**Hand-over: timber-floor contractor**

They lay batten-and-board floors in office shells. Kneeling work is hard to staff, so they want a tracked robot with a six-axis arm that fixes battens and sets boards. Similar firms are asking; each will order a single machine, set up for its own floors. Count on 20 a year.

**Work**
- Arm load: 40 kg including the tool, on an ISO 9409-1-50-4-M6 flange, because they will fit tools of their own later.
- Reach: floor up to 1.5 m ahead of the carrier's front.
- Battens: 50 mm wide, up to 5 kg. Boards: from 120 mm wide and 1.2 m long, up to 20 kg.
- Screws: 4 x 40, loose from the box, ten a minute.

**Getting about**
- The site hoist takes 2,200 kg. Without the arm, the carrier may be 1.6 m wide and 2.8 m long.
- Floors bear 40 kPa while it travels.
- It must clear 100 mm of debris, climb 10° ramps and travel at 0.4 m/s.
- Slabs are up to 20 mm out of level across the machine. It must stand steady there while the arm works.

**Supply**
- 48 V on board, with no trailing cable or fumes. Three hours' work on a charge.
- Recharging within 8 hours from a 230 V, 16 A socket.

**People and dirt**
- Other trades work all round it. It must notice them on every side and stop. Anyone caught under the arm must be freed without starting the drives.
- Sawdust and concrete grit are everywhere.

**Our side**
We build special machines. At this number there is no money for press tools or metal moulds, and two fitters with one crane assemble each machine.

**Design reasoning**

## What has to be held, and where

The hard case is 40 kg at full stretch, low over the floor, ahead of a machine that may weigh 2,200 kg at most. I size the carrier at that limit. My mass estimate is 1,630 kg.

| Choice | Taken | Weighed, and why it loses |
|---|---|---|
| Running gear | Two rubber tracks, 300 wide, 1,080 between outer road wheels: 2,200 x 9.81 / 0.648 m² = 33 kPa | Tracks 200 wide: 21.6 kN / 0.432 m² = 50 kPa |
| Place of the arm | At the front | Over the middle of the tracks, 640 further back: reach ahead drops from 1.73 to 1.09 m |
| Steadying | Two screw jacks at the nose | Tracks 660 longer at the front: still on rubber, and they can't level |
| Arm supply | Inverter to 400 V | 48 V motors: 4.5 kW / 48 V = 94 A for the shoulder alone, through the waist |
| Wrist motors | In the elbow housing | Two of them in the wrist: 6.3 kg x 9.81 x 1.15 m = 71 N m more on the elbow |

## An arm ahead of its own wheels

The waist axis stands 100 mm ahead of the first road wheel, so the arm would rock the machine on its rubber. The jacks stand 562 mm ahead of that axis and 1,236 apart. They reach 30 mm below the tracks and lift 170 clear. Each is rated at 12 kN; half of 2,200 kg is 10.8 kN. An arm stretched sideways puts 314 kg m x 9.81 / 1.236 m = 2.5 kN more on one, so its worst load is to be worked out from the weighed centre of mass. A Tr20 x 4 screw locks itself, so a jack holds without power.

Each sprocket gets 650 N m at 137.5 mm radius, which gives 9.5 kN for both. A 10° ramp with a tenth for rolling needs 2,200 x 9.81 x 0.27 = 5.8 kN.

The batteries lie low between the tracks and the controller cabinet stands behind the arm. Both weigh against it.

## Torque at full stretch

The links are 1,000 and 1,150 long, with the shoulder 1,425 above the floor. Beyond the shoulder I count the lower arm (70 kg at 0.55 m), elbow housing (60 at 1.05), forearm (18 at 1.65), wrist (22 at 2.1) and load (40 at 2.5). These masses are estimates, without cables and hoses.

| Axis | Needs | Has |
|---|---|---|
| Waist | Inertia about 600 kg m² | 4,200 N m peak: 175°/s in 0.44 s |
| Shoulder | 277 kg m x 9.81 = 2,720 N m | 3,000 rated; reducer 3,720 |
| Elbow | about 970 N m | 1,200 rated; reducer 1,225 |
| Roll | 40 x 9.81 x 0.375 = 147 N m, comb level and load turned square to the forearm | 180 rated, 300 peak |
| Bend | 40 x 9.81 x 0.357 = 140 N m | 160 rated |
| Flange | 40 x 9.81 x 0.115 x cos 30° = 39 N m, comb level and load 115 off the axis | 80 rated |

The shoulder holds the arm without a balancer, with a tenth to spare. The three main axes use cycloidal reducers with their own main bearings, so the castings need no separate ones. Two tapered roller bearings carry the forearm. Its 670 N m over their 59 mm spacing is 11 kN each, and its weight brings the front one to 12, small for a 65 mm bore.

Bend and flange are driven by a tube and a shaft inside it, through the hollow forearm to two 45:1 hypoid sets. The bend axis turns the flange gears too. At full speed on both, the flange motor would need 4,575 rpm and has 4,500, so the controller trims the speed.

The waist must stop at a hard end, or it tears its cables. A 36 mm pin pushes a sliding dog, which allows just over half a turn each way. At peak torque the pin takes 4,200 / 0.24 = 17.5 kN at 109 mm, or about 420 MPa. That calls for tempered 42CrMo4. Running in at full speed is worse: 600 x 3.05² / 2 = 2.8 kJ would take 160 mm at that force, and the buffer is 25 thick. The end needs a damper or a monitored speed limit before release.

## One comb for three jobs

Changing tools between batten, screw and board would lose the rate, so one comb carries all three.

- **Two grippers** open to 60 mm and close to 40. At 160 N and a friction of 0.3, four fingers hold 192 N against a 49 N batten.
- **A screwdriver** on a 100 mm feed sits between them. Its nose has a lift of its own and stays 15 mm clear while a batten is gripped.
- **Two 100 mm suction cups**, 892 apart, pull 470 N each at 0.6 bar. The heaviest board weighs 196 N. They drop 150 mm and end 52 below the fingertips.

## Supply, stopping and lines

Two 51.2 V, 150 Ah packs hold 15.4 kWh, which is 5.1 kW for three hours. A 50 A charger fills 300 Ah in six hours.

Three laser scanners, four stop buttons and a radio stop act through two channels. They drop both main contactors, cut the drives' torque and vent the air. Six buttons on the arm's foot still release single brakes after a stop.

Six motor cables rise through a 60 mm tube in the waist. Four of them go on across shoulder and elbow in clamped free loops. Air, screws and tool signals run outside the arm, where a torn hose is quickly changed. A spring reel under the deck takes up their slack. Roll and flange are held to one turn, because those hoses can follow no more.

## Making twenty a year

| Pieces | Material | Process and what it asks |
|---|---|---|
| Hull, beams, jack mounts | S355 | Laser-cut or sawn, welded; the arm plate is threaded after welding |
| Cowl, panels, cabinet | DC01 and S235 sheet | Laser-cut, bent with standard tools; straight folds only |
| Arm foot, turret, lower arm | Ductile iron | Sand cast, milled; draft and 3 mm of stock |
| Elbow housing, forearm, wrist | A356 | The same; light, as they hang far out |
| Road wheels | A356 | Sand cast round a ring core, turned |
| Covers, tool plates | 6061-T6 | Turned, milled or laser-cut |
| Shafts, spur gears | 42CrMo4, shaft steel | Turned, hobbed, ground |
| Motor cover, gear pan | PA12 | Printed; no mould |

Tracks, motors, reducers, hypoid and mitre gears, bearings, batteries, drives, cylinders and sensors are bought.

## Building it with two fitters

The welded frame gets axles, wheels, tracks and jacks first. Batteries and the electric tray are then craned into the open hull, before deck, cowl and cabinet. Turret and foot are joined on the bench and lifted on as one. The arm follows outward, with the wrist closed beforehand. A deck hatch opens the electrics, and the cabinet opens at the back. The plugs of waist and wrist are reached from outside; to grease shoulder and elbow their hub covers come off, and for the roll gears the motor cover.

## Against the brief

Not in the model yet are the hand drives for shoulder and elbow, the check valves, the mat for the rear vents, the jacks' spreaders and any damper for the waist's end.

| Target | Verdict |
|---|---|
| 40 kg on the arm | All axes hold by estimate, with the comb level; the shoulder's spare tenth must also carry cables and hoses, so it is to be tested. Roll has a 20:1 gearbox, because 15:1 gives 135 N m and is 8% short with the tool sideways: 135 x 20 / 15 = 180 N m against 147, and 250°/s takes 3,610 of the motor's 4,500 rpm |
| ISO flange | Met: four M6 on 50 mm, pilot 31.5, pin 6 |
| 1.5 m ahead | Met: 1.73 m |
| Battens, boards | Met by calculation; grip to be tested on dusty wood. The heaviest board leaves 20 kg for the comb, which is to be weighed |
| Ten screws a minute | Loose screws go into a hopper beside the cabinet and are blown to the nose. Rate to be tested; the air is sized for twelve |
| 2,200 kg | To be weighed: 1,630 kg is a rough estimate and may well be low |
| 1.6 x 2.8 m | Met: 1.40 x 2.45 m over the rear scanner |
| 40 kPa travelling | To be weighed: 33 kPa mean at the mass limit, but one end passes 40 once the centre of mass lies 36 mm off the tracks' middle, so the arm's travelling pose is to be worked out |
| 100 mm clearance | Met: 112 |
| 10° ramp | Pull met; stability to be tested |
| 0.4 m/s | Met: 190°/s x 0.1375 m = 0.46 |
| 20 mm out of level | The jacks reach 30; steadiness to be tested, as the rear still stands on rubber |
| 48 V, three hours | Voltage met by 51.2 V packs, with no cable or fumes; hours to be tested |
| Recharge in 8 h | Met: 6 h at full current, and 50 A x 58.4 V = 2.9 kW of the socket's 3.7 |
| Stopping for people, freeing them | Stopping provided, distances to be tested. But vented grippers and cups can drop their load, so they need check valves. Only the operator carries a belt transmitter, and the other two buttons are at the rear, so each front corner of the cowl has a button. Freeing missed: the waist can be swung aside, but shoulder and elbow sink once their brakes are released. Before release both need a hand drive that holds the arm before the brake opens and then lifts it, and freeing is to be tested with it. Still to be worked out is how it grips the motor shafts, whose rear ends lie behind the cable sockets, and locks against 2,720 / 162 = 17 N m at the shoulder's |
| Dust | Lip seals fitted, and filter mats at the cabinet's fans; the hull's rear vents need one too. To be tested |
| 20 a year without hard tooling | Met; not costed |

Weak spots that stay open:
- A jack foot can press with 10.8 kN on 90 mm, or 1.7 MPa. It needs a spreader, sized once the jack's worst load is known and the contractor says what the floors bear there.
- The cabinet's roof is 2.13 m up, so the machine can't pass a 2 m door even with the arm lowered. The contractor must be asked for door and hoist heights.
- The road wheel's thick hub may hold a pore. The first castings get cut open; a pore calls for a chill there.
- At the ends of its ranges the arm can meet the chassis and strain its cables. The controller has to prevent that, with limits still to be worked out.

design.py (build123d, millimetres) builds the pieces and their assembly, and ends with product, the parts list, where each made piece names the folder of its shop programs. Part 1 of 8:

FILE: design.py
"""Tracked floor-laying robot: crawler chassis with two jacks, six-axis arm, controller cabinet and comb tool."""
import math
from bisect import bisect
from functools import cache
from itertools import accumulate
from typing import NamedTuple

from build123d import *


X, Y, Z, ORIGIN = Vector(1, 0, 0), Vector(0, 1, 0), Vector(0, 0, 1), Vector()
CUT, KEEP, BOTH = Mode.SUBTRACT, Mode.INTERSECT, (1, -1)
PITCH = {3: 0.5, 4: 0.7, 5: 0.8, 6: 1, 8: 1.25, 10: 1.5, 12: 1.75, 16: 2}  # ISO 261, coarse
CLEARANCE = {3: 3.4, 4: 4.5, 5: 5.5, 6: 6.6, 8: 9, 10: 11, 12: 13.5, 16: 17.5}  # ISO 273, medium
COUNTERBORE = {3: 6.5, 4: 7.8, 5: 9.5, 6: 11, 8: 15, 10: 18, 12: 20, 16: 28}
CAP_HEAD = {3: (5.5, 2.5), 4: (7, 3), 5: (8.5, 4), 6: (10, 5), 8: (13, 6), 10: (16, 8), 12: (18, 10), 16: (24, 14)}  # across, key
BUTTON_HEAD = {3: (5.7, 2), 4: (7.6, 2.5), 5: (9.5, 3), 6: (10.5, 4), 8: (14, 5)}
CAP, BUTTON, GRUB = "ISO4762", "ISO7380", "ISO4026"  # classes 12.9, 10.9 and 45H; every thread in metal gets medium threadlocker
CLINCH = {4: (5.4, 7.9, 2), 5: (6.4, 8.7, 2), 6: (8.7, 11, 4)}  # self-clinching nuts: hole, across, high
RIVET_NUT = {6: (9, 14), 8: (11, 17)}  # flush rivet nuts: hole, long
PRESS, JOURNAL, LIGHT_FIT, HOUSING, BUSH_FIT = 0.02, 0.015, 0.012, 0.03, 0.06  # tight on the diameter: dowels, ground journals m5 and k5, bearing housings N7, bushes
PUSH_FIT, SPIGOT_FIT, SLIP, PILOT_PLAY = 0.02, 0.03, 0.06, 0.2  # play on the diameter; motors and reducer cases sit H7 on h6
BUSH_PLAY = 0.12  # off a shaft before it is chromed; its bush closes as it is pressed in
CRUSH = {1.5: 2, 2: 2.7}  # an O-ring's cord, and the chamfer that squeezes it at the root of a spigot
STOCK, DRAFT = 3, 1.1  # castings: machining stock, degrees


def spot(at, way=Z):
    """A place whose Z points the given way."""
    way = Vector(way).normalized()
    lead = Y if abs(way.X) > 0.9 else X
    return Location(Plane(Vector(at), lead - way * lead.dot(way), way))


def polar(radius, angle):
    return radius * math.cos(math.radians(angle)), radius * math.sin(math.radians(angle))


def ring(centre, circle, count, start=0):
    """Places on a bolt circle."""
    return [centre * Pos(*polar(circle / 2, start + 360 * k / count)) for k in range(count)]


def grid(centre, xs, ys):
    return [centre * Pos(x, y) for x in xs for y in ys]


def pm(size, middle=0):
    return middle - size, middle + size


def meshed(teeth, other, toward, other_turn=0):
    """The turn at which a gear meshes with the other one, from which it lies in the direction toward."""
    return toward + 180 - (180 - other * (toward - other_turn)) / teeth


class Bolts(NamedTuple):
    """Screws of one size: their heads bear at seats, and they clamp grip before their thread takes."""
    d: int
    length: int
    grip: float
    seats: list
    head: str = CAP

    def at(self, *frames):
        return self._replace(seats=[frame * seat for frame in frames for seat in self.seats])

    def within(self, frame):
        return self.at(frame.inverse())

    def behind(self, wall):
        """The far face of the sheet that they go into."""
        return [seat * spot((0, 0, -self.grip - wall), -Z) for seat in self.seats]

    @property
    def mouths(self):
        return [seat * Pos(0, 0, -self.grip) for seat in self.seats]


def set_screw(shaft, z, d=4, length=5):
    """Bears on the shaft, a quarter turn from the key."""
    return Bolts(d, length, 0, [spot((0, shaft / 2 + length, z), Y)], GRUB)


class Motor(NamedTuple):
    """A flange servo; its face is z = 0 and its shaft points up."""
    square: int
    pilot: int
    circle: int
    screw: int
    flange: int
    shaft: int
    shaft_length: int
    stator: int
    brake: int
    resolver: int
    spigot: int = 5

    def bolts(self, length, between=0):
        return Bolts(self.screw, length, self.flange + between, ring(spot((0, 0, -self.flange), -Z), self.circle, 4, 45))

    @property
    def port(self):
        return spot((0, 0, 5 - self.stator - self.brake - self.resolver), -Z)


class Reducer(NamedTuple):
    """A cycloidal reducer with its own main bearing; the hub's face is z = 0."""
    hub: int
    case: int
    flange: int
    flange_span: tuple
    length: int
    bore: int
    hub_bolts: Bolts
    case_bolts: Bolts


class Device(NamedTuple):
    """A bought box on two mounting ears, standing on z = 0."""
    length: int
    width: int
    height: int
    places: list
    screw: int = 5

    @property
    def bolts(self):
        rows = pm(self.width / 2 - 4 * self.screw) if self.width > 140 else [0]
        length, head = (8, BUTTON) if self.screw == 5 else (20, CAP)
        return Bolts(self.screw, length, EAR, grid(Pos(0, 0, EAR), pm(self.length / 2 + 2 * self.screw), rows), head)

    def port(self, socket, copy=0):
        """The floor of its socket -1, 0 or 1; a fraction beside one is a further pin of it."""
        return self.places[copy] * Pos(socket * self.length / 4, 0, self.height - 5)


def mounts(*devices):
    """The screws of these devices at all their places."""
    return devices[0].bolts._replace(seats=[place for device in devices for place in device.bolts.at(*device.places).seats])


class Gear(NamedTuple):
    module: float
    teeth: int
    width: int
    bore: int = 0
    hub: int = 0
    hub_length: int = 0
    play: float = 0.06  # its teeth are thinned by this share of the module


class Circlip(NamedTuple):
    """As it sits: from the floor of its groove to its free rim, with an eye so many degrees to each side of its gap."""
    groove: float
    groove_width: float
    thick: float
    rim: float
    eye: float
    eye_circle: float
    spread: int


KEY = {14: 5, 15: 5, 19: 6, 24: 8, 30: 5, 32: 10, 65: 10}  # DIN 6885 widths by shaft; the thin walls of tube shaft and spindle take smaller keys
KEY_SIZE = {5: (5, 16, 3), 6: (6, 14, 3.5), 8: (7, 36, 4), 10: (8, 36, 5)}  # height, length, depth in the shaft
BEARINGS = {"32013": (65, 100, 23), "32005": (25, 47, 15), "RB5013": (50, 80, 13), "6004": (20, 42, 12), "6906": (30, 47, 9),
            "3202": (15, 35, 15.9), "3204": (20, 47, 20.6), "HK1512": (15, 21, 12), "HK1816": (18, 24, 16)}  # bore, outside, width
TAPERED = {"32013": (17.5, 85.5, 96, 83), "32005": (11.5, 37.4, 44, 36)}  # the cup's width, its raceway at the back and at the front, the cone's back rib

# ---- Frame
SHEET, RIB_T, EAR = 2, 3, 3
FRAME_TOP, FRAME_FRONT, FRAME_REAR = 865, -460, 1580
DECK = FRAME_TOP + SHEET
RAIL_W, RAIL_H, RAIL_WALL, RAIL_R, RAIL_X = 80, 60, 4, 6, 590
RAIL_UNDER = FRAME_TOP - RAIL_H
BEAM_HALF = RAIL_X - RAIL_W / 2
BEAMS_Y, CABINET_BEAMS_Y = (-420, -105, 205), (870, 1540)
HULL_X, HULL_T, HULL_BOTTOM, HULL_FRONT, END_T = 330, 8, 120, -226, 6
HULL_IN = HULL_X - HULL_T
HULL_WAYS = ((50, 630, 200), (560, 650, 160), (1200, 630, 200))  # for hands and cables: along, up, high
TRACK_BEAM_W, TRACK_BEAM_H, TRACK_BEAM_Y = 25, 80, (-160, 1340)
FLOOR_T, FLOOR_RIB = 5, (10, 60)
FLOOR = HULL_BOTTOM + TRACK_BEAM_H + FLOOR_T
JACK_PLATE_T = 10
ARM_Y, ARM_PLATE, ARM_PLATE_R, ARM_PLATE_HOLE = 50, (620, 540, 25), 30, 400
DECK_GAP, DECK_SEAL, FOOT_GASKET_T = 6, 8, 5  # closed-cell foam shuts the gaps round the arm plate and under the arm's foot
HATCH = (212, 240, 3)
HATCHES = [spot((s * 134, HULL_FRONT, 272), -Y) for s in BOTH]
HATCH_BOLTS = Bolts(6, 10, HATCH[2], grid(Pos(0, 0, HATCH[2]), pm(70), pm(80)), BUTTON)
TRAY_Z, TRAY_Y, TRAY_LIP = 540, (335, 785), 40
TRAY_BOLTS = Bolts(6, 12, RIB_T, [spot((s * (HULL_IN - RIB_T), y, TRAY_Z + 24), -s * X) for s in BOTH for y in (360, 760)])
CHIN_Z, GUARD_T, GUARD_X, GUARD_LIP, DRIVER_WAY = 465, 1.2, 685, 20, 17
NOSE_PORTS = [spot((x, FRAME_FRONT, z), -Y) for x, z in ((230, 700), (-230, 700), (0, 670))]

# ---- Running gear
TRACK_X, TRACK_W, CARCASS, TREAD, CORD, LINKS = 495, 300, 25, 15, 17.5, 56
WHEEL_D, WHEEL_W, WHEEL_GAP, HUB_W, HUB_BORE, AXLE_D = 240, 220, 84, 140, 48, 40
BUSH_FLANGE, AXLE_CAP_T, WHEEL_PARTING = 4, 14, -WHEEL_GAP / 2
AXLE_END = HUB_W / 2 + BUSH_FLANGE + 0.3
# Each hub is filled with grease through its axle, and shut by a lip seal on the collar and one on the cap
WHEEL_SEAL, HUB_END, HUB_D, BUSH_RECESS, GREASE_WAYS, NIPPLE_THREAD = (58, 72, 8), 83, 90, 62, (9, 4.5), (6, 5)
WHEEL_Z = WHEEL_D / 2 + CARCASS + TREAD
ROAD_WHEELS = [(150 + 270 * k, WHEEL_Z) for k in range(5)]
IDLER, SPROCKET, IDLER_TRAVEL = (-90, 300), (1460, 300), 30
SPROCKET_TEETH, SPROCKET_T, FINAL_PILOT, FINAL_SPIGOT = 12, 20, 150, 60
WHEELS = [spot((s * TRACK_X, y, z), s * X) for s in BOTH for y, z in (IDLER, *ROAD_WHEELS)]
FINALS = [spot((s * TRACK_X, *SPROCKET), s * X) for s in BOTH]
SLIDERS = [Pos(s * (HULL_IN - TRACK_BEAM_W / 2), *IDLER) for s in BOTH]
IDLER_SEATS = [spot((s * HULL_X, *IDLER), s * X) for s in BOTH]
SLIDER_NOSE, SLIDER_THREAD, IDLER_PLATE, LOCK_WASHER = 95, 22, (190, 100, 20), (13, 19.5, 2)
# Four screws of 64 kN each keep an axle's flange shut on the hull's bare seat up to 3500 N m; a threshold taken on one wheel asks 2600
AXLE_FLANGE, AXLE_FILLET, IDLER_SPIGOT, AXLE_HOLES = (96, 20), 1.5, 20, pm(26)
AXLE_BOLTS = Bolts(12, 50, TRACK_BEAM_W + HULL_T, grid(spot((0, 0, HULL_IN - TRACK_BEAM_W - TRACK_X), -Z), AXLE_HOLES, AXLE_HOLES))
IDLER_BOLTS = AXLE_BOLTS._replace(length=70, grip=AXLE_BOLTS.grip + IDLER_PLATE[2])
AXLE_CAP_BOLTS = Bolts(8, 20, 6, grid(Pos(0, 0, 6), pm(12.5), [0]))
FINAL_BOLTS = Bolts(10, 20, HULL_T, ring(spot((0, 0, HULL_IN - TRACK_X), -Z), 186, 6))
SPROCKET_BOLTS = Bolts(12, 40, SPROCKET_T, ring(Pos(0, 0, SPROCKET_T / 2), 110, 6))
TENSION_BOLTS = Bolts(12, 80, IDLER[0] - SLIDER_NOSE - HULL_FRONT + LOCK_WASHER[2], [spot((0, HULL_FRONT - LOCK_WASHER[2] - IDLER[0], 0), -Y)])

# ---- Jacks
JACK_X, JACK_TUBE, JACK_WALL, JACK_CORNER, JACK_SQUARE, JACK_PAD = 618, 60, 5, 8, 84, (110, 130, 12)
JACK_Y = FRAME_FRONT - JACK_PLATE_T - JACK_PAD[2] - JACK_TUBE / 2
JACK_PLATE_HALF, JACK_BORE, JACK_PLAY = JACK_X + JACK_PAD[0] / 2 + 2, 52, 0.4  # the tube is broached, which takes out its seam and its scatter
JACKS = [Pos(s * JACK_X, JACK_Y, 0) for s in BOTH]
JACK_ROD, JACK_BUSH, JACK_STROKE, JACK_LEAD, JACK_THREAD, JACK_NUT_H = 35, 42, 200, 4, (30, 1.5, 20), 60
JACK_FOOT_H, JACK_CAP_Z, JACK_CAP_T, JACK_FLANGE_T, JACK_NUT_Z, JACK_HEAD_Z, JACK_HEAD_T = 36, 268, 20, 8, 410, 668, 34
# A raised jack hangs on two circlips: DIN 471-20 on the screw over its bearing, DIN 472-47 in the head under it
JACK_BEARING_Z, SCREW_CLIP, HEAD_CLIP = JACK_HEAD_Z + 6, Circlip(19, 1.3, 1.2, 24, 2, 23.5, 15), Circlip(49.5, 1.85, 1.75, 41, 2.5, 42, 22)
JACK_BEARING_TOP = JACK_BEARING_Z + BEARINGS["3204"][2]
JACK_FLANGES_Z = (JACK_CAP_Z + JACK_CAP_T, JACK_HEAD_Z - JACK_FLANGE_T)
JACK_HOLES, JACK_ROD_BORE, JACK_REACH = pm(34), 21, 30  # the stroke goes so far below the tracks, to take load and to level
JACK_CAP_BOLTS = Bolts(6, 20, 13, grid(spot((0, 0, 7), -Z), JACK_HOLES, JACK_HOLES))
JACK_DRIVES = [jack * Pos(0, 0, JACK_HEAD_Z + JACK_HEAD_T) * Rot(0, 0, turn) for jack, turn in zip(JACKS, (0, 180))]
JACK_MOTOR, JACK_MOTOR_END = spot((0, -18, 44), -X), 190
JACK_DRIVE_BOLTS = Bolts(6, 55, 10 + JACK_HEAD_T, grid(Pos(0, 0, 10), JACK_HOLES, JACK_HOLES))
JACK_PAD_AT = spot((0, JACK_TUBE / 2, 575), Y)
JACK_PAD_BOLTS = Bolts(10, 20, JACK_PLATE_T, grid(Pos(0, 0, JACK_PAD[2] + JACK_PLATE_T), pm(42), pm(48)))

# ---- Cowl and panels
HALF_WIDTH, CREASE_Z, SLIT = 700, 545, 14
SHOULDER, DECK_EDGE, DECK_HALF, SKIRT_Z = (680, 825), 647, 598, 445
NOSE, NOSE_TOP, CORNER_Y, CHIN = (-774, 484), (-712, 848), -650, (668, -560, 288)
COWL_REAR, PANEL_FRONT, PANEL_REAR = -190, -120, FRAME_REAR + END_T
SIDE_SLIT_Y, SIDE_SLIT_Z, SIDE_SLIT_H = (80, 1300), 575, 30
STRAP_X, STRAP_W, WINDOW_T = 506, 160, 3
RIB_W, RIB_FOOT, RIBS_Y = 160, 472, (-155, 1490)
RIBS = [Pos(0, y, 0) * Rot(0, 0, turn) for y in RIBS_Y for turn in (0, 180)]
BROW_NOSE, BROW_CORNER = -690, -570


def side_x(z):
    """The flank leans in above and below the crease."""
    x, level = SHOULDER if z > CREASE_Z else (CHIN[0], CHIN[2])
    return HALF_WIDTH + (x - HALF_WIDTH) * (z - CREASE_Z) / (level - CREASE_Z)


def flank(y, z, s=1):
    return Vector(s * side_x(z), y, z)


def flank_spot(y, z, s=1):
    return spot(flank(y, z, s), (s, 0, side_x(z) - side_x(z + 1)))


def bow_normal(upper, s=1):
    tip = Vector(0, *NOSE)
    normal = (Vector(HALF_WIDTH, CORNER_Y, CREASE_Z) - tip).cross(Vector(0, *NOSE_TOP) - tip if upper else tip - Vector(CHIN)).normalized()
    return Vector(s * normal.X, normal.Y, normal.Z)


def bow(x, z, upper, s=1):
    """A point of the cowl's front, on its upper or lower band."""
    normal = bow_normal(upper)
    return Vector(s * x, NOSE[0] - (normal.X * x + normal.Z * (z - NOSE[1])) / normal.Y, z)


def crease_spot(x, upper, s=1):
    """On the front crease: X along it, Y up the band, Z outward."""
    run = Vector(s * HALF_WIDTH, CORNER_Y, CREASE_Z) - Vector(0, *NOSE)
    return Location(Plane(Vector(0, *NOSE) + run * (x / HALF_WIDTH), run * s, bow_normal(upper, s)))


LIGHT_AT = spot(bow(0, 672, True), bow_normal(True) + bow_normal(True, -1))
FRONT_STOPS = [spot(bow(520, 680, True, s), bow_normal(True, s)) for s in BOTH]
STRAPS = [crease_spot(STRAP_X, False, s) for s in BOTH]
STRAP_BOLTS = Bolts(5, 8, SHEET, grid(Pos(), pm(61), [-98]), BUTTON)
COWL_WINDOWS = [*(crease_spot(215, True, s) * Pos(0, 24, -SHEET - WINDOW_T) for s in BOTH),
                *(flank_spot(-435, CREASE_Z + 24, s) * Pos(0, 0, -SHEET - WINDOW_T) for s in BOTH)]
SIDE_WINDOWS = [flank_spot(sum(SIDE_SLIT_Y) / 2, SIDE_SLIT_Z, s) * Pos(0, 0, -SHEET - WINDOW_T) for s in BOTH]
RIB_HOLES_Y, RIB_HOLES_Z = pm(58), (508, 620, 760)
RIB_BOLTS = Bolts(6, 10, SHEET, [flank_spot(y, z) for y in RIB_HOLES_Y for z in RIB_HOLES_Z], BUTTON)
COWL_BOLTS = RIB_BOLTS._replace(seats=[seat for seat in RIB_BOLTS.at(*RIBS).seats if seat.position.Y < COWL_REAR])
FLANK_BOLTS = RIB_BOLTS._replace(seats=[seat for seat in RIB_BOLTS.at(*RIBS).seats if seat.position.Y > COWL_REAR])
RAIL_HOLES_X, RAIL_HOLES_Y = 23, (-430, -230, -80, 700, 1500)
EDGE_BOLTS = Bolts(6, 16, SHEET, grid(Pos(0, 0, DECK), pm(RAIL_X + RAIL_HOLES_X), RAIL_HOLES_Y), BUTTON)
STAY_X, STAY_Y, STAY_SECTION = 200, -628, (30, 12)
BROW_BOLTS = Bolts(6, 10, SHEET, grid(Pos(0, 0, DECK), pm(STAY_X), [STAY_Y]), BUTTON)
DECK_BOLTS = Bolts(6, 16, SHEET, grid(Pos(0, 0, DECK), pm(RAIL_X - RAIL_HOLES_X), RAIL_HOLES_Y), BUTTON)
REAR_BOLTS = Bolts(6, 10, SHEET, [spot((x, PANEL_REAR + SHEET, z), Y) for x in pm(280) for z in (490, 770)], BUTTON)
LIDAR = Pos(0, -592, DECK)
LIDAR_BOLTS = Bolts(5, 8, SHEET, grid(spot((0, 0, -SHEET), -Z), pm(28), [0]), BUTTON)
HANDLE, HANDLE_SPAN = Pos(520, 430, DECK) * Rot(0, 0, 90), 180
HANDLE_STRIP = (240, 44, 4)
HANDLE_BOLTS = Bolts(5, 16, SHEET + HANDLE_STRIP[2], grid(spot((0, 0, -SHEET - HANDLE_STRIP[2]), -Z), pm(HANDLE_SPAN / 2), [0]), BUTTON)
WELL_Y, WELL_LAP = (ARM_Y + ARM_PLATE[1] / 2 + DECK_GAP, 795), 30  # the electrics are serviced here
WELL_BOLTS = Bolts(5, 8, RIB_T, grid(Pos(0, 0, DECK + RIB_T), pm(HULL_X + WELL_LAP / 2), (350, 580, 810)), BUTTON)

# ---- Cabinet, side box and compressor hood
CABINET_X, CABINET_Y, CABINET_Z, WALL_Y = 460, (850, 1520), (1078, 2125), 900
CABINET_IN = CABINET_X - SHEET
PLINTH_T, PLINTH_FLANGE, PLINTH_X = 4, 125, 450
PLINTHS = [Pos(0, CABINET_BEAMS_Y[0] - RAIL_W / 2, DECK), Pos(0, CABINET_BEAMS_Y[1] + RAIL_W / 2, DECK) * Rot(0, 0, 180)]
PLINTH_H = CABINET_Z[0] - DECK
PLINTH_BOLTS = Bolts(8, 20, PLINTH_T + SHEET, grid(Pos(0, 0, PLINTH_T), pm(400), [RAIL_W / 2]))
CABINET_BOLTS = Bolts(8, 16, SHEET, grid(Pos(0, 0, PLINTH_H + SHEET), pm(400), [100]))
DUCT_Y, DUCT_KNEE, FAN_Z, RESISTOR_Y, RESISTOR_Z = 790, 1545, (1606, 1790), 830, (1845, 2123)
# The side box stands before the left cheeks of duct cover and fan cover: there the one hooks into the wall, and the grilles' screws hold the other
COVER_HOLES_Z = (1120, 1500, 1640, 1756, 1880, 2088)
COVER_BOLTS = Bolts(5, 8, SHEET, [spot((s * CABINET_X, 878, z), s * X) for s, levels in zip(BOTH, (COVER_HOLES_Z, COVER_HOLES_Z[-2:])) for z in levels], BUTTON)
DUCT_HOOKS_Z, DUCT_HOOK = (1130, 1470), (20, 12, 10)  # neck, reach, barb
FAN_SQUARE, FAN_DEPTH, FAN_D, FILTER_D, FILTER_T, GRILLE_SQUARE, FAN_HOLES = 150, 38, 144, 146, 10, 160, pm(64)
FANS = [spot((x, CABINET_Y[0] + SHEET + FILTER_T, 1692), Y) for x in (304, -88)]
FAN_BOLTS = Bolts(5, 12, SHEET, grid(Pos(0, 0, FAN_DEPTH + SHEET), FAN_HOLES, FAN_HOLES), BUTTON)
GRILLE_BOLTS = Bolts(5, 16, 2 * SHEET, grid(spot((0, 0, -2 * SHEET - FILTER_T), -Z), FAN_HOLES, FAN_HOLES), BUTTON)
WALL_RIB, WALL_RIB_LENGTH = (20, 40, 1.5, 3), 900  # they lift the loaded wall's first mode to about 35 Hz, far over the links' 6
WALL_RIBS = [*(spot((0, WALL_Y - WALL_RIB[1] / 2, z), X) * Rot(0, 0, 90) for z in (1300, 1540, 1900)),
             *(Pos(x, CABINET_Y[1] - WALL_RIB[1] / 2, sum(CABINET_Z) / 2) for x in pm(420))]
SIDE_COVER = (480, 1000)
SIDE_COVER_AT = spot((CABINET_X, 1255, sum(CABINET_Z) / 2), X)
SIDE_COVER_BOLTS = Bolts(5, 8, SHEET, grid(Pos(0, 0, SHEET), pm(224), pm(484)), BUTTON)
DOOR_LIP = 30
DOOR_BOLTS = Bolts(5, 8, SHEET, [spot((x, CABINET_Y[1] + SHEET, z), Y) for x in (-400, 0, 400) for z in (CABINET_Z[0] + 18, CABINET_Z[1] - 18)], BUTTON)
BOX_X, BOX_Y, BOX_TOP = (-622, -468), (720, 1300), 1766
BOX_BOLTS = Bolts(5, 8, SHEET, grid(Pos(0, 0, DECK + SHEET), [-530], (760, 1260)), BUTTON)
BOX_LID_BOLTS = Bolts(5, 8, SHEET, [spot((BOX_X[0] + 16, y, z), way) for y, way, low in zip(BOX_Y, (-Y, Y), (1220, 960)) for z in (low, 1680)], BUTTON)
BOX_STAY_Y = (910, 1005)
BOX_STAY_BOLTS = Bolts(5, 8, RIB_T, grid(Pos(0, sum(BOX_STAY_Y) / 2, BOX_TOP + RIB_T), [BOX_X[1] - 22], pm(32)), BUTTON)
HOOD_X, HOOD_Y, HOOD_TOP, HOOD_R = (-630, -400), (270, 650), 1180, 24
HOOD_BOLTS = Bolts(5, 8, SHEET, grid(Pos(0, 0, DECK + SHEET), (-535, -425), (HOOD_Y[0] - 18, HOOD_Y[1] + 18)), BUTTON)

# ---- Electrics and air plant
INNER_WALL = WALL_Y + SHEET
BATTERY = Device(520, 380, 250, [Pos(0, y, FLOOR) for y in (532, 1118)], 8)
INVERTER = Device(420, 250, 220, [Pos(0, 50, FLOOR)], 8)
CHARGER = Device(340, 130, 120, [Pos(0, 810, FLOOR)], 8)
TRACK_DRIVER = Device(190, 120, 70, [Pos(x, 700, TRAY_Z) for x in pm(140)])
JACK_DRIVER = Device(130, 90, 45, [Pos(170, 560, TRAY_Z)])
CONVERTER = Device(200, 100, 50, [Pos(-140, 560, TRAY_Z)])
CONTACTOR = Device(60, 60, 75, [Pos(x, 410, TRAY_Z) for x in (-70, 90)])
FUSE = Device(70, 36, 40, [Pos(-235, 410, TRAY_Z)])
INCLINOMETER = Device(60, 45, 28, [Pos(235, 410, TRAY_Z)])
POWER_FUSES = Device(200, 50, 45, [Pos(150, 475, TRAY_Z)])
CONTROL_FUSES = Device(160, 50, 35, [Pos(-150, 475, TRAY_Z)])
BREAKER = Device(54, 80, 70, [Pos(32, 560, TRAY_Z)])
COMPRESSOR = Device(250, 142, 220, [Pos(-492, 460, DECK) * Rot(0, 0, 90)])
TANK = Device(400, 130, 150, [Pos(530, 1230, DECK) * Rot(0, 0, 90)])
DUMP_VALVE = Device(90, 60, 60, [Pos(510, 760, DECK) * Rot(0, 0, 90)])
SERVO_DRIVE = Device(260, 90, 200, [spot((x, INNER_WALL, 1420), Y) * Rot(0, 0, 90) for x in range(-200, 400, 110)])
RECTIFIER = Device(260, 130, 200, [spot((-340, INNER_WALL, 1420), Y) * Rot(0, 0, 90)])
COMPUTER = Device(340, 200, 110, [spot((180, INNER_WALL, 1940), Y)])
RESISTOR = Device(600, 80, 45, [spot((0, WALL_Y, 2072), -Y)])
PLC = Device(240, 110, 80, [spot((BOX_X[1] - SHEET, 1130, 1450), -X)])
FEEDER = Device(220, 260, 136, [spot((BOX_X[1] - SHEET, 860, 1200), -X) * Rot(0, 0, 180)])  # hangs upright by its back
FEEDER_PORTS = [spot((x, -FEEDER.width / 2, z), -Y) for x, z in ((-90, 40), (-90, 90), (-60, 115))]  # screws, air, cable
FILL_HOLE, FILL_AT = 140, spot((BOX_X[0] + SHEET, 880, 1410), -X)
TERMINALS = Device(400, 40, 45, [spot((75, INNER_WALL, 1190), Y)])
STOP_RELAY = Device(110, 70, 110, [spot((-330, INNER_WALL, 1720), Y)])
TURN_COUNTER = Device(140, 90, 45, [spot((110, INNER_WALL, 1700), Y)])
RADIO_STOP = Device(100, 70, 40, [spot((430, PANEL_REAR + SHEET, 600), Y)])
SCANNER = Device(100, 100, 90, [spot((0, PANEL_REAR, 280), Y)])
# Behind each corner of the cowl's skirt a second and a third scanner hang head down; 255 over the floor they watch the front and their side
FRONT_SCANNER_AT, SCANNER_HEAD, SCANNER_HANGER = (620, -365, 325), (70, 85), (64, 74, 4)
FRONT_SCANNER = Device(80, 80, 50, [spot((s * FRONT_SCANNER_AT[0], *FRONT_SCANNER_AT[1:]), -Z) * Rot(0, 0, 90 * s) for s in BOTH])
SCANNER_PORT = spot((0, FRONT_SCANNER.width / 2 + 8, FRONT_SCANNER.height / 2), Y)
FRONT_SCANNER_BOLTS = mounts(FRONT_SCANNER)._replace(length=12)
RETRACTOR = Device(70, 70, 40, [spot((255, FRAME_FRONT, 600), Y)])
ISOLATOR, ISOLATOR_BODY, ISOLATOR_BOLTS = spot((0, PANEL_REAR + SHEET, 660), Y), (66, 60), Bolts(5, 12, 6, grid(Pos(0, 0, 6), pm(35), pm(35)), BUTTON)
REAR_PORTS = [spot((x, PANEL_REAR, z), Y) for x, z in ((430, 690), (0, 550))]
TRAY_UNITS = (TRACK_DRIVER, JACK_DRIVER, CONVERTER, CONTACTOR, FUSE, INCLINOMETER, POWER_FUSES, CONTROL_FUSES, BREAKER)
CABINET_UNITS = (SERVO_DRIVE, RECTIFIER, COMPUTER, RESISTOR, TERMINALS, STOP_RELAY, TURN_COUNTER)
STUD, LUG_T, LUG_BARREL = (6, 16), 1, Pos(14, 0, 12)
HULL_EARTH, DECK_EARTH, REAR_EARTH = Pos(-100, -150, FLOOR), spot((-100, -290, FRAME_TOP), -Z), spot((-440, PANEL_REAR, 730), -Y)
CABINET_EARTH, SERVICE_EARTH, RESISTOR_EARTH = spot((-220, INNER_WALL, 1190), Y), spot((0, CABINET_Y[1], 1150), -Y), spot((200, RESISTOR_Y + SHEET, 1960), Y)
SIDE_COVER_EARTH, CONNECTOR_EARTH = spot(ORIGIN, -Z), spot((-78, 30, 0), -Z) * Rot(0, 0, 90)
GROMMET_HOLE, BUTTON_THREAD, SOCKET_THREAD, FITTING_DEPTH = 70, 22, 32, 34
CABINET_PORTS = [(x, 1200) for x in (-150, 0, 150)]
GROMMETS = [Pos(*at, FRAME_TOP) for at in ((-470, 50), (-210, -275), *CABINET_PORTS)] + [Pos(*at, CABINET_Z[0]) for at in CABINET_PORTS]
BOX_HOLE, BOX_PORT = 52, Pos(-510, 1010, FRAME_TOP)
LEAD_HOLE, HOOD_PORT, RESISTOR_PORT = 26, Pos(-440, 626, FRAME_TOP), spot((-360, WALL_Y, 2040), Y)
STOPS = [spot((520, PANEL_REAR + SHEET, 730), Y), spot((300, CABINET_Y[1] + SHEET, 1600), Y)]
MAIN_SWITCH = spot((180, CABINET_Y[1] + SHEET, 1600), Y)
BOARD_T, STANDOFF, STANDOFF_HOLE = 1.6, 12, 4.2
STOP_BOARD, STOP_BOARD_AT = (130, 90), spot((-250, WALL_Y, 1920), Y)
STOP_BOARD_BOLTS = Bolts(3, 6, BOARD_T, grid(Pos(0, 0, BOARD_T), (-60, 0, 60), pm(40)), BUTTON)
# Supply, computer, cabinet's stop button, key switch, rear stop button, two contactors, two fans, radio stop, rear scanner, stop relay, charger's interlock, two front scanners
STOP_BOARD_PLUGS = [(-44, 34), (41, -34), (18, -34), (44, 34), (-32, -34), (-30, 34), (-16, 34), (30, 34), (16, 34), (48, -17), (48, -1), (48, 16), (22, 19), (1, 19), (-25, 15)]
BRAKE_BOARD, BRAKE_BOARD_PLUG = (140, 36), (-30, 10)
BRAKE_BOARD_BOLTS = Bolts(3, 6, BOARD_T, [spot(at, -Z) for at in ((-65, 0), (0, 10), (65, 0))], BUTTON)
BRAKE_BUTTONS = [(18 * k - 45, -9) for k in range(6)]

# ---- Arm: links, pose and ranges
SHOULDER_OUT, SHOULDER_UP, LOWER_ARM, ELBOW_OFFSET, FOREARM, FLANGE_OUT = 175, 535, 1000, 150, 1150, 135
WAIST_TURN, SHOULDER_TURN, ELBOW_TURN, LINK_DIP = -25, 43.5, 31.5, 30
FOOT = Pos(0, ARM_Y, FRAME_TOP + ARM_PLATE[2])
TURRET = FOOT * Rot(0, 0, WAIST_TURN)
LOWER = TURRET * Pos(SHOULDER_OUT, 0, SHOULDER_UP) * Rot(0, SHOULDER_TURN - 90, 0)
ELBOW = LOWER * Pos(LOWER_ARM, 0, 0) * Rot(0, ELBOW_TURN + 90, 0)
ROLL_AXIS = Pos(0, 0, ELBOW_OFFSET)
LINK_WAY = (Rot(0, LINK_DIP, 0) * Pos(X)).position
LINK_SEEN = (ELBOW.inverse() * Pos(ELBOW.position + LINK_WAY)).position
ROLL_TURN, BEND_TURN = math.degrees(math.atan2(-LINK_SEEN.Y, LINK_SEEN.Z)), -math.degrees(math.acos(LINK_SEEN.X))
FORE = ELBOW * ROLL_AXIS * Rot(ROLL_TURN, 0, 0)
WRIST = FORE * Pos(FOREARM, 0, 0)
TILT = WRIST * Rot(0, BEND_TURN, 0)
FLANGE = Pos(WRIST.position) * Rot(0, LINK_DIP, 0)
# The gears of roll and flange turn without end; the controller holds each to the one turn that the outside hoses follow
RANGES = {"waist": (-180, 180), "shoulder": (-90, 150), "elbow": (-180, 75), "roll": (-180, 180), "bend": (-120, 120), "flange": (-180, 180)}

# ---- Arm drives
LARGE = Motor(170, 130, 195, 12, 18, 32, 58, 160, 50, 45)
MEDIUM = Motor(130, 110, 145, 8, 12, 24, 55, 140, 45, 35)
SMALL = Motor(80, 70, 90, 5, 8, 19, 35, 95, 35, 25, 3)
LARGE_BOLTS, MEDIUM_BOLTS = LARGE.bolts(35), MEDIUM.bolts(25)
WAIST_REDUCER = Reducer(260, 300, 347, (27, 60), 102, 97, Bolts(12, 45, 23, ring(spot((0, 0, -23), -Z), 200, 9)),
                        Bolts(12, 55, 33, ring(spot((0, 0, 27), -Z), 324, 8, 22.5)))
SHOULDER_REDUCER = Reducer(222, 255, 295, (30, 65), 131, 51, Bolts(12, 45, 22, ring(spot((0, 0, -22), -Z), 170, 12, 15)),
                           Bolts(10, 55, 35, ring(spot((0, 0, 30), -Z), 276, 12, 15)))
ELBOW_REDUCER = Reducer(160, 186, 221, (18, 40), 80, 41, Bolts(10, 40, 20, ring(spot((0, 0, -20), -Z), 110, 10)),
                        Bolts(8, 40, 22, ring(spot((0, 0, 18), -Z), 204, 12, 15)))
HUB_PILOT = 4

# ---- Waist
FOOT_H, FOOT_TAIL, WAIST_SEAT, TURRET_R, TURRET_TOP, TURRET_CEILING = 172, -335, 118, 215, 335, 308
TURRET_UNDER, WAIST_SEAT_DEPTH, FOOT_BOSS = WAIST_SEAT + WAIST_REDUCER.flange_span[1], 34, 300
FOOT_PAD, FOOT_PADS = 72, [(x, y) for x in pm(220) for y in pm(185)]
FOOT_BOLTS = Bolts(16, 50, 30, [Pos(x, y, 30) for x, y in FOOT_PADS])
FOOT_RIBS = [Rot(0, 0, turn) * Pos(236, 0, 0) for turn in (0, 90, 270)]
FOOT_DOWEL, FOOT_DOWELS = 10, [(s * 244, s * 185) for s in BOTH]
CONNECTOR_PLATE, CONNECTOR_WINDOW, CONNECTOR_AT = (204, 116), (172, 92), spot((FOOT_TAIL, 0, 72), -X) * Rot(0, 0, 180)
CONNECTOR_BOLTS = Bolts(5, 10, SHEET, grid(Pos(0, 0, SHEET), pm(94), pm(44)), BUTTON)
POWER_SOCKET_AT, SIGNAL_SOCKET_AT = Pos(-26, -20, SHEET), Pos(58, -20, SHEET)
POWER_CUTOUT, POWER_SOCKET_BOLTS = (82, 35), Bolts(4, 10, 4, grid(Pos(0, 0, 4), pm(51.5), pm(16)), BUTTON)  # heavy connector, size 16 B
BRAKE_BOARD_AT = Pos(0, 24, SHEET - STANDOFF - BOARD_T)
SOCKETS = [FOOT * CONNECTOR_AT * SIGNAL_SOCKET_AT, spot((-520, PANEL_REAR + SHEET, 730), Y)]  # resolvers, charging
WAIST_PINION, WAIST_WHEEL, WAIST_WHEEL_Z = Gear(2, 25, 24, 24, 42, 26), Gear(2, 100, 20, 84, 0, 0), 278
WAIST_CENTRES = WAIST_WHEEL.module * (WAIST_WHEEL.teeth + WAIST_PINION.teeth) / 2
WAIST_AT, WAIST_MOTOR = Pos(0, 0, WAIST_SEAT), spot((-WAIST_CENTRES, 0, TURRET_TOP), -Z)
WAIST_WHEEL_BOLTS = Bolts(6, 30, WAIST_WHEEL.width, ring(Pos(0, 0, WAIST_WHEEL.width), 103, 6))
WAIST_SET, ELBOW_SET, SHOULDER_SET = set_screw(MEDIUM.shaft, 38, 6, 8), set_screw(MEDIUM.shaft, 25, 6, 8), set_screw(LARGE.shaft, 25, 6, 8)
FILLER, WAIST_FILLER = (14, 1.5, 10), Pos(-40, 150, TURRET_CEILING + 13)  # grease plugs: thread, pitch, length
# Fluid grease is sampled and drained on the near side; it stands half way up the spur gears' teeth, at a level plug on the far side
WAIST_SAMPLE, WAIST_DRAIN, WAIST_LEVEL = (Rot(0, 0, turn) * spot((TURRET_R - 4.5, 0, z), X) for turn, z in ((-67, 237), (-86, 224), (105, WAIST_WHEEL_Z + 16)))
WAIST_TUBE, WAIST_TUBE_BORE, WAIST_TUBE_SEAT, WAIST_SEAL = 70, 60, 68, (70, 90, 10)
# Over the tube's end a split rubber gland shuts the turret round the six motor cables: shoulder, waist, elbow and the wrist's three
WAIST_TUBE_TOP, TURRET_EYE, GLAND_Z, GLAND_CIRCLE, MOTOR_CABLE_D = TURRET_CEILING + 13, WAIST_TUBE + 6, (323, 339, 345), 30, (13, 10, 10, 7, 7, 7)
# The pin stands in a fitted socket, and its stud only keeps it there; the drive's peak torque bends it with 420 MPa
WAIST_PIN, WAIST_PIN_AT, PIN_SOCKET, PIN_FLATS = (36, 118, 12, 19), (240, 0, 280), 45, (32, -90, -72)  # across, long, thread, stud
# The pin pushes a dog across the foot's tail, until a buffer in the dog's slot meets a sleeve at 182 degrees either way
DOG_AT, DOG_BAR, DOG_T, DOG_NOSE, DOG_TRAVEL, DOG_SLEEVE, DOG_PITCH, DOG_PAD = Pos(-298, 0, 155), (66, 270), 25, (72, 30), 41, 25, 70, (60, 126)
DOG_BUFFER = 25.4
DOG_BUFFERS = grid(Pos(), [0], pm((DOG_PITCH + DOG_SLEEVE + DOG_BUFFER) / 2 + DOG_TRAVEL))
DOG_BOLTS = Bolts(16, 50, DOG_T + 5, grid(Pos(0, 0, DOG_T + 5), [0], pm(DOG_PITCH / 2)))

# ---- Shoulder, lower arm and elbow
ARM_SIDE, SHOULDER_BACK, ELBOW_BACK, SHOULDER_R = -125, 55, 112, 165
SHOULDER_AT, SHOULDER_MOTOR = spot((SHOULDER_OUT, ARM_SIDE, SHOULDER_UP), Y), spot((SHOULDER_OUT, SHOULDER_BACK, SHOULDER_UP), -Y)
HUB_AT, ELBOW_MOTOR = spot((0, ARM_SIDE, 0), Y), spot((0, ELBOW_BACK, 0), -Y)
ELBOW_END = Pos(LOWER_ARM, 0, 0)
SHOULDER_SEAT_DEPTH, SHOULDER_PAD, SHOULDER_PAD_T, ELBOW_SEAT_DEPTH, ELBOW_PAD, ELBOW_PAD_T = 70, 260, 25, 43, 206, 28
ELBOW_RECESS = ELBOW_REDUCER.flange + 5
LOWER_ROWS = [(0, -238, -131, -116, 116, 4), (130, -240, -131, -112, 112, 4), (300, -240, -130, -95, 95, 4), (500, -238, -130, -90, 90, 4),
              (750, -235, -130, -87, 87, 4), (900, -230, -131, -80, 80, 4), (LOWER_ARM, -226, -131, -74, 74, 4)]
LOWER_WALL = 9
SHOULDER_COVER_AT, SHOULDER_WELL, SHOULDER_RIM = spot((0, -245, 0), -Y), 100, 124
ELBOW_COVER_AT, ELBOW_WELL, ELBOW_RIM = spot((LOWER_ARM, -235, 0), -Y), 68, 87
SHOULDER_COVER_BOLTS = Bolts(6, 16, 4, ring(Pos(0, 0, 4), SHOULDER_WELL + SHOULDER_RIM, 4, 45), BUTTON)
ELBOW_COVER_BOLTS = Bolts(6, 16, 4, ring(Pos(0, 0, 4), ELBOW_WELL + ELBOW_RIM, 4, 45), BUTTON)
HUB_COVER_H, PLUG_HOLE, GREASE_HOLE, SHOULDER_PLUG, ELBOW_PLUG = 9, 32, 13, (62, 20), (-36, 16)
BUFFER_AT, BUFFER = spot((370, -170, -100), -Z), (56, 30, 10, 14)
HARNESS_HOLE, HARNESS_HOLES_X = 44, (260, 600)  # the upper hole lies outside the sweep of the elbow housing's tail
# The harness is clamped to the drums of shoulder and elbow, at the middle of each range and along the axis, and again under the elbow
HARNESS_D, HARNESS_HIGH, HARNESS_STUD, ELBOW_R = 22, 18, Bolts(8, 12, 0, [Pos()]), 127
SHOULDER_CLAMP = Pos(SHOULDER_OUT, 0, SHOULDER_UP) * Rot(0, -60, 0) * spot((SHOULDER_R, 10, 0), X)
ELBOW_CLAMPS = [Rot(0, 155, 0) * spot((ELBOW_R, -8, 0), X), spot((0, -68, 2 - ELBOW_R), -Z)]
# Grease goes in at the middle of each hub; air and old grease leave by a plug on the motor's side of the reducer
SHOULDER_OUTLET, ELBOW_OUTLET = spot((SHOULDER_OUT, SHOULDER_BACK, SHOULDER_UP + 105), Y), spot((2.5 - ELBOW_R, 30, 0), -X)
TIE_D, TIE_STUD, TIES = 48, (6, 12), [spot((x, -238.5, z), -Y) for x, z in ((560, 35), (730, 28))]
TIE_BOLTS = Bolts(*TIE_STUD, 0, [Pos()])

# ---- Elbow housing
ELBOW_ROWS = [(-150, 118, 284, -62, 62, 4), (-90, 92, 294, -76, 76, 4.5), (-10, 75, 300, -106, 106, 5), (60, 60, 300, -115, 115, 5),
              (160, 48, 300, -115, 115, 5), (315, 48, 300, -115, 115, 5)]  # x, bottom, top, sides, fullness
ELBOW_ENDS = dict(start=(36, "flat"), end=(24, "flat"), at=Plane(ORIGIN, X, -Y))
ELBOW_WALL, COVER_WALL, ELBOW_RIM_Z, ELBOW_MOUTH, BARREL_CORE = 10, 3.5, 250, 91, 88
BARREL_R, BARREL_FACE, ROLL_BEARINGS_X, SEAL_CAP_T, ROLL_SEAL = 95, 400, (316, 375), 12, (75, 95, 9)
# The cups stand back to back on the shoulder of a steel cartridge, and the locknut draws the cones onto them
CARTRIDGE_D, CARTRIDGE_FLANGE, CARTRIDGE_SHOULDER = 116, (166, 6), 91
WASHER = (6.4, 12, 1.6)  # ISO 7089 M6
MOTOR_COVER_BOLTS = Bolts(6, 20, 8, grid(Pos(0, 0, ELBOW_RIM_Z + 8), (70, 265), pm(101)))
SEAL_CAP_BOLTS = Bolts(6, 25, 5 + CARTRIDGE_FLANGE[1], ring(Pos(0, 0, 5), 150, 6))
VALVE_PAD, VALVE_PAD_Y = (150, 130), -119
EJECTOR = Device(90, 32, 36, [spot((205, VALVE_PAD_Y, z), -Y) for z in (140, 205)])
EJECTOR_BOLTS = mounts(EJECTOR)._replace(length=12)
VALVES_AT, VALVES = spot((-62, -84, 290), -Y), (130, 64, 38)
VALVE_BOLTS = Bolts(6, 50, VALVES[2], grid(Pos(0, 0, VALVES[2]), pm(36), [-12]))
INSERT, VALVE_INSERTS = (7, 12), VALVE_BOLTS.at(VALVES_AT * Pos(0, 0, -VALVES[2])).seats  # heat-set, M6
SPINDLE_X, SPINDLE_FLANGE, SPINDLE_KEY_X, ROLL_WHEEL_X, ROLL_PINION_X = (234, 438), (120, 14), 284, 250, 248
SPINDLE_BORE, TUBE_SHAFT_D, TUBE_SHAFT_BORE = 42, 29.96, 20
LOCKNUT = (60, 2, 13)  # KMK 12: thread, pitch, width
SPINDLE_BOLTS = Bolts(8, 30, SPINDLE_FLANGE[1], ring(spot((0, 0, SPINDLE_X[1] - SPINDLE_FLANGE[1]), -Z), 100, 8, 22.5))
ROLL_SPLINE = Gear(0.8, 25, 25, play=0)
ROLL_PINION, ROLL_WHEEL = Gear(2, 18, 26, play=0.04), Gear(2, 78, 22, 65, 78, 44, 0.04)  # 0.16 of backlash at their dowelled centres, before they are hardened
ROLL_CENTRES, MOTOR_ANGLE = ROLL_WHEEL.module * (ROLL_WHEEL.teeth + ROLL_PINION.teeth) / 2, 62
AXIAL = spot(ORIGIN, X)  # Z along the forearm
HOUSED = ROLL_AXIS * AXIAL
MOTOR_PLATE_X, MOTOR_PLATE_T, COUPLING_HOLE, GEARBOX_LENGTH = 157, 20, 44, 68
LANTERN_D, LANTERN_LENGTH, LANTERN_SEAT = 80, 70, 3
GEARBOX_D, BRIDGE_X, BRIDGE_SPAN = 70, 225, (44, 127)
BELT_CENTRES, BELT_TAKE_UP, TENSION_PLATE_T = 95.6, 1.75, 6  # the bend motor shifts so far each way before its screws clamp it
ROLL_MOTOR, BEND_MOTOR = Pos(*polar(ROLL_CENTRES, MOTOR_ANGLE), MOTOR_PLATE_X), Pos(*polar(BELT_CENTRES, 180 - MOTOR_ANGLE), MOTOR_PLATE_X)
FLANGE_MOTOR = Pos(0, 0, MOTOR_PLATE_X - LANTERN_LENGTH)
ROLL_MOTOR_BOLTS, BEND_MOTOR_BOLTS, FLANGE_MOTOR_BOLTS = SMALL.bolts(40, MOTOR_PLATE_T), SMALL.bolts(35, MOTOR_PLATE_T), SMALL.bolts(90, LANTERN_LENGTH)
# Each ear of motor plate and bridge lies on the housing's milled rim, with a screw and a dowel; the dowels take the roll pinion's 5.6 kN
EAR_T, EAR_Y, EAR_HOLES_X, EAR_DOWEL = 12, 98, (5.5, 14.5), (6, 24)
MOTOR_PLATE_BOLTS = Bolts(6, 25, EAR_T, grid(Pos(MOTOR_PLATE_X, 0, ELBOW_RIM_Z + EAR_T), EAR_HOLES_X[:1], pm(EAR_Y)))
EAR_DOWELS = grid(Pos(EAR_HOLES_X[1], 0, ELBOW_RIM_Z), (MOTOR_PLATE_X, BRIDGE_X), pm(EAR_Y))
BRIDGE_BOLTS = MOTOR_PLATE_BOLTS.at(Pos(BRIDGE_X - MOTOR_PLATE_X, 0, 0))
BELT_PITCH, BELT_W, BELT_X, PULLEY_TEETH = 5, 15, 193, (24, 48)
MOTOR_PULLEY_SET, TUBE_PULLEY_SET = set_screw(SMALL.shaft, -6), set_screw(TUBE_SHAFT_D, 25)
# The roll gears run in grease, in a pan that its sliding wall, the bridge and a lid shut off from belt and motors; sealant closes its seams
PAN_X, PAN_R, PAN_T, PAN_MOUTH, PAN_GROOVE, PAN_WALL_X, PAN_LID_T = (223, 285), 87, 4, 70, 2, 226, 5
PAN_SEAL, PULLEY_SEAL, PAN_PLUG = (ROLL_WHEEL.hub, 100, 10), (40, 52, 7), spot((0, BRIDGE_SPAN[1], 262), Y)
PAN_GRIP, PLASTIC_FIT = PAN_LID_T + WASHER[2], 0.3  # a seal sits that much tighter in plastic than in metal

PAN_BOLTS, PAN_LID_BOLTS = (Bolts(6, 16, PAN_GRIP, [spot((y, BRIDGE_SPAN[1] + PAN_GRIP, x), Y) for y in ys], BUTTON)
                            for x, ys in ((265, pm(78)), (BRIDGE_X + MOTOR_PLATE_T / 2, (-60, 0))))
COUPLING_SCREW = (-13, 55)  # under the axis, and ahead of the flange motor's face
COUPLING_PORT = spot((FLANGE_MOTOR.position.Z + COUPLING_SCREW[1], 114, ELBOW_OFFSET + COUPLING_SCREW[0]), Y)  # a straight key reaches the clamp here
ELBOW_TIE = spot((360, 0, ELBOW_OFFSET - BARREL_R), -Z) * Rot(0, 0, -35)

# ---- Forearm and wrist
FOREARM_X, FOREARM_BORES = (415, 830), (80, 37)
FOREARM_ROWS = [(409, -90, 90, -90, 90, 2), (455, -90, 90, -90, 90, 2), (490, -73, 73, -73, 73, 2), (535, -65, 65, -65, 65, 2), (650, -60, 60, -60, 60, 2),
                (755, -56, 56, -56, 56, 2), (785, -64, 64, -60, 60, 2.4), (818, -90, 90, -74, 74, 4.8), (836, -92, 92, -75, 75, 5)]
WRIST_BACK = FOREARM_X[1] - FOREARM
WRIST_ROWS = [(WRIST_BACK - 6, -92, 92, -75, 75, 5), (-260, -92, 92, -76, 76, 5), (-170, -82, 82, -75, 75, 4.5), (-90, -73, 73, -76, 76, 4.5), (0, -71, 71, -77, 77, 4.5)]
WRIST_R, WRIST_HALF, CHAMBER_D, DRUM_D, DRUM_HALF, SLOT_HALF = 80, 76, 136, 124, 34, 20
WRIST_PAD_X, WRIST_PAD_Y = -170, 79  # a low pad runs back from each cover, and dies into the flank
FLANGE_SEAL, CORE_HOLE, CORE_HOLE_AT = (37, 47, 4), 44, AXIAL * Pos(0, 10, -76)
SHIM = (25.1, 35, 0.5)  # picked at assembly, to set the tapered rollers
WRIST_BOLTS = Bolts(8, 35, 16, grid(spot((FOREARM_X[1] - 16, 0, 0), -X), pm(71), pm(56)))
WRIST_COVERS = [spot((0, s * WRIST_HALF, 0), s * Y) for s in BOTH]
WRIST_COVER_BOLTS = Bolts(5, 16, 5, ring(Pos(0, 0, 5), 148, 6, 30), BUTTON)
WRIST_GEAR, TUBE_GEAR = Gear(1.5, 35, 14, 15, 25, 9), Gear(1.5, 35, 14, 30, 40, 11)
WRIST_SET, TUBE_SET = set_screw(WRIST_GEAR.bore, 18.5), set_screw(TUBE_SHAFT_D, 19.5)
SIDE_ANGLES = (-30, -150)  # bend, flange
SIDE_SHAFTS = [polar(WRIST_GEAR.module * WRIST_GEAR.teeth, angle) for angle in SIDE_ANGLES]
GEAR_FLOOR, GEAR_STEP, NEEDLE_X, NEEDLE_BORE_DEPTH, RETAINER = -268, 17, -90, 228, (30, 58, 3)
NEEDLE_SEAT_DEPTH, PINION_WAY = NEEDLE_X + BEARINGS["HK1816"][2] - GEAR_FLOOR, 21
CORE_GEAR_X = GEAR_FLOOR - WRIST_GEAR.hub_length - WRIST_GEAR.width
TUBE_GEAR_X = CORE_GEAR_X - GEAR_STEP
TUBE_SHAFT_X, CORE_SHAFT_X = (190, FOREARM + TUBE_GEAR_X + TUBE_GEAR.width), (128, FOREARM + GEAR_FLOOR)
TUBE_KEYS_X, CORE_KEY_X = (TUBE_SHAFT_X[0] + 24, TUBE_SHAFT_X[1] - 13), CORE_SHAFT_X[1] - 12
PINION_KEYS_X = (GEAR_FLOOR - 12 - GEAR_STEP, GEAR_FLOOR - 12)
RETAINER_BOLTS = Bolts(6, 12, RETAINER[2], ring(spot(ORIGIN, -Z), 46, 3, 90), BUTTON)
END_WASHER, END_GAP = (26, 3), 0.5  # a shaft ends short of what its washer clamps
END_BOLTS = Bolts(6, 16, END_WASHER[1], [spot((0, 0, -END_WASHER[1]), -Z)], BUTTON)
HYPOID, CROWN_Y, CROWN_LENGTH, TILT_NECK, TILT_ROOM, TRUNNION_T = 45, 58, 15, 98, 74, 10
# Each hypoid pair is set by itself: a shim at the pinion's shoulder for the contact pattern, and one under the crown for 0.05 of backlash
PINION_SHIM, COLLAR_SHIM, CROWN_SHIM_T = (15.1, 21, 0.5), (30.1, 42, 1.5), 0.5
CROWN_SEAT, COLLAR_SEAT = CROWN_Y - CROWN_SHIM_T, CROWN_Y - COLLAR_SHIM[2]
CROWN_BOLTS = Bolts(5, 30, 7 + TRUNNION_T, ring(Pos(0, 0, CROWN_Y + 7), 84, 8, 22.5))
# The mitre pair carries the flange's whole torque: at 80 N m, 180 MPa at the root and 1090 on the flank. Shims behind both gears set 0.06 of backlash
MITRE_MODULE, MITRE_TEETH, MITRE_FACE, MITRE_BACK, MITRE_FRONT, MITRE_PLAY = 4, 16, 15, 38, 20, 0.03
MITRE_SPLINE, CROWN_SPLINE, SPLINE_RELIEF = Gear(0.8, 28, 14, play=0), Gear(1, 28, 11, play=0), 3.5  # involute splines, under 35 MPa at 160 N m
MITRE_SHIM, TAIL_SHIM, MITRE_RETAINER, MITRE_COLLAR = (50.1, 62, 1), (20.1, 28, 0.5), (73, TILT_NECK, 2.5), 58
TAIL_SEAL, TAIL_SLEEVE = (28, 35, 4), 4.5  # a lip seal on a ground sleeve keeps the oil from the tail bearing and the open slot
MITRE_BEARING_Y, TAIL_BEARING_X, WRIST_JOURNAL, TAIL_JOURNAL = MITRE_BACK + MITRE_SHIM[2], MITRE_BACK + TAIL_SHIM[2] + TAIL_SLEEVE, BEARINGS["32005"][0], BEARINGS["6004"][0]
TILT_SEATS = (("32005", X, MITRE_BACK, 41), ("6004", -X, TAIL_BEARING_X, TAIL_SEAL[1]))  # bearing, way, shoulder, bore behind it
TILT_END, MITRE_POCKET = MITRE_BEARING_Y + BEARINGS["RB5013"][2], (40, 87, 57)
MITRE_POCKET_AT = Pos(MITRE_POCKET[0] / 2 - MITRE_BACK - 1, 0)
MITRE_RETAINER_BOLTS = Bolts(4, 12, MITRE_RETAINER[2], ring(Pos(0, 0, MITRE_RETAINER[2]), 88.5, 8, 22.5), BUTTON)
COVER_BEARING_Y, FLANGE_SHOULDER = CROWN_Y + CROWN_LENGTH + SHIM[2], MITRE_BACK + BEARINGS["32005"][2] + SHIM[2]
# The wrist runs in oil: a plug in each cover, rolled to the top to fill and to the bottom to drain; one with an oil-tight membrane vents the spur gears' room
OIL_PLUG, COVER_OIL_PLUG, WRIST_VENT, PLUG_FACE = (10, 1, 8), Pos(-49.5, 0, 12), spot((WRIST_PAD_X, WRIST_PAD_Y, 0), Y), 18
TUBE_SEAL, CORE_SEAL = (30, 42, 7), (15, 21, 3)
# A bush half way along the tube keeps the core shaft from whirling; it is bonded in on a mandrel through both needle bearings
CORE_BUSH = (WRIST_GEAR.bore + SLIP, TUBE_SHAFT_BORE - PILOT_PLAY, 15)
SIDE_TAIL, FLANGE_TAIL, DRUM_SEAL, DRUM_SEAL_Y = TUBE_GEAR_X, -TAIL_BEARING_X - BEARINGS["6004"][2], (119, 3), 28.5
BEND_SIDE, FLANGE_SIDE = spot(ORIGIN, Y), spot(ORIGIN, -Y)
TOOL_FLANGE, TOOL_PILOT, TOOL_DOWEL, TOOL_CIRCLE, ADAPTER_T = 63, 31.5, 6, 50, 12  # ISO 9409-1-50-4-M6
TOOL_BOLTS = Bolts(6, 20, ADAPTER_T, ring(Pos(0, 0, FLANGE_OUT + ADAPTER_T), TOOL_CIRCLE, 4, 45))

# ---- Tool: origin at the middle of the comb's upper front edge
LINK_LENGTH, LINK_SECTION = 208, (20, 50, 2)
MAST_X, MAST_T, MAST_W, MAST_Z = -50, 20, 64, (-200, 262)
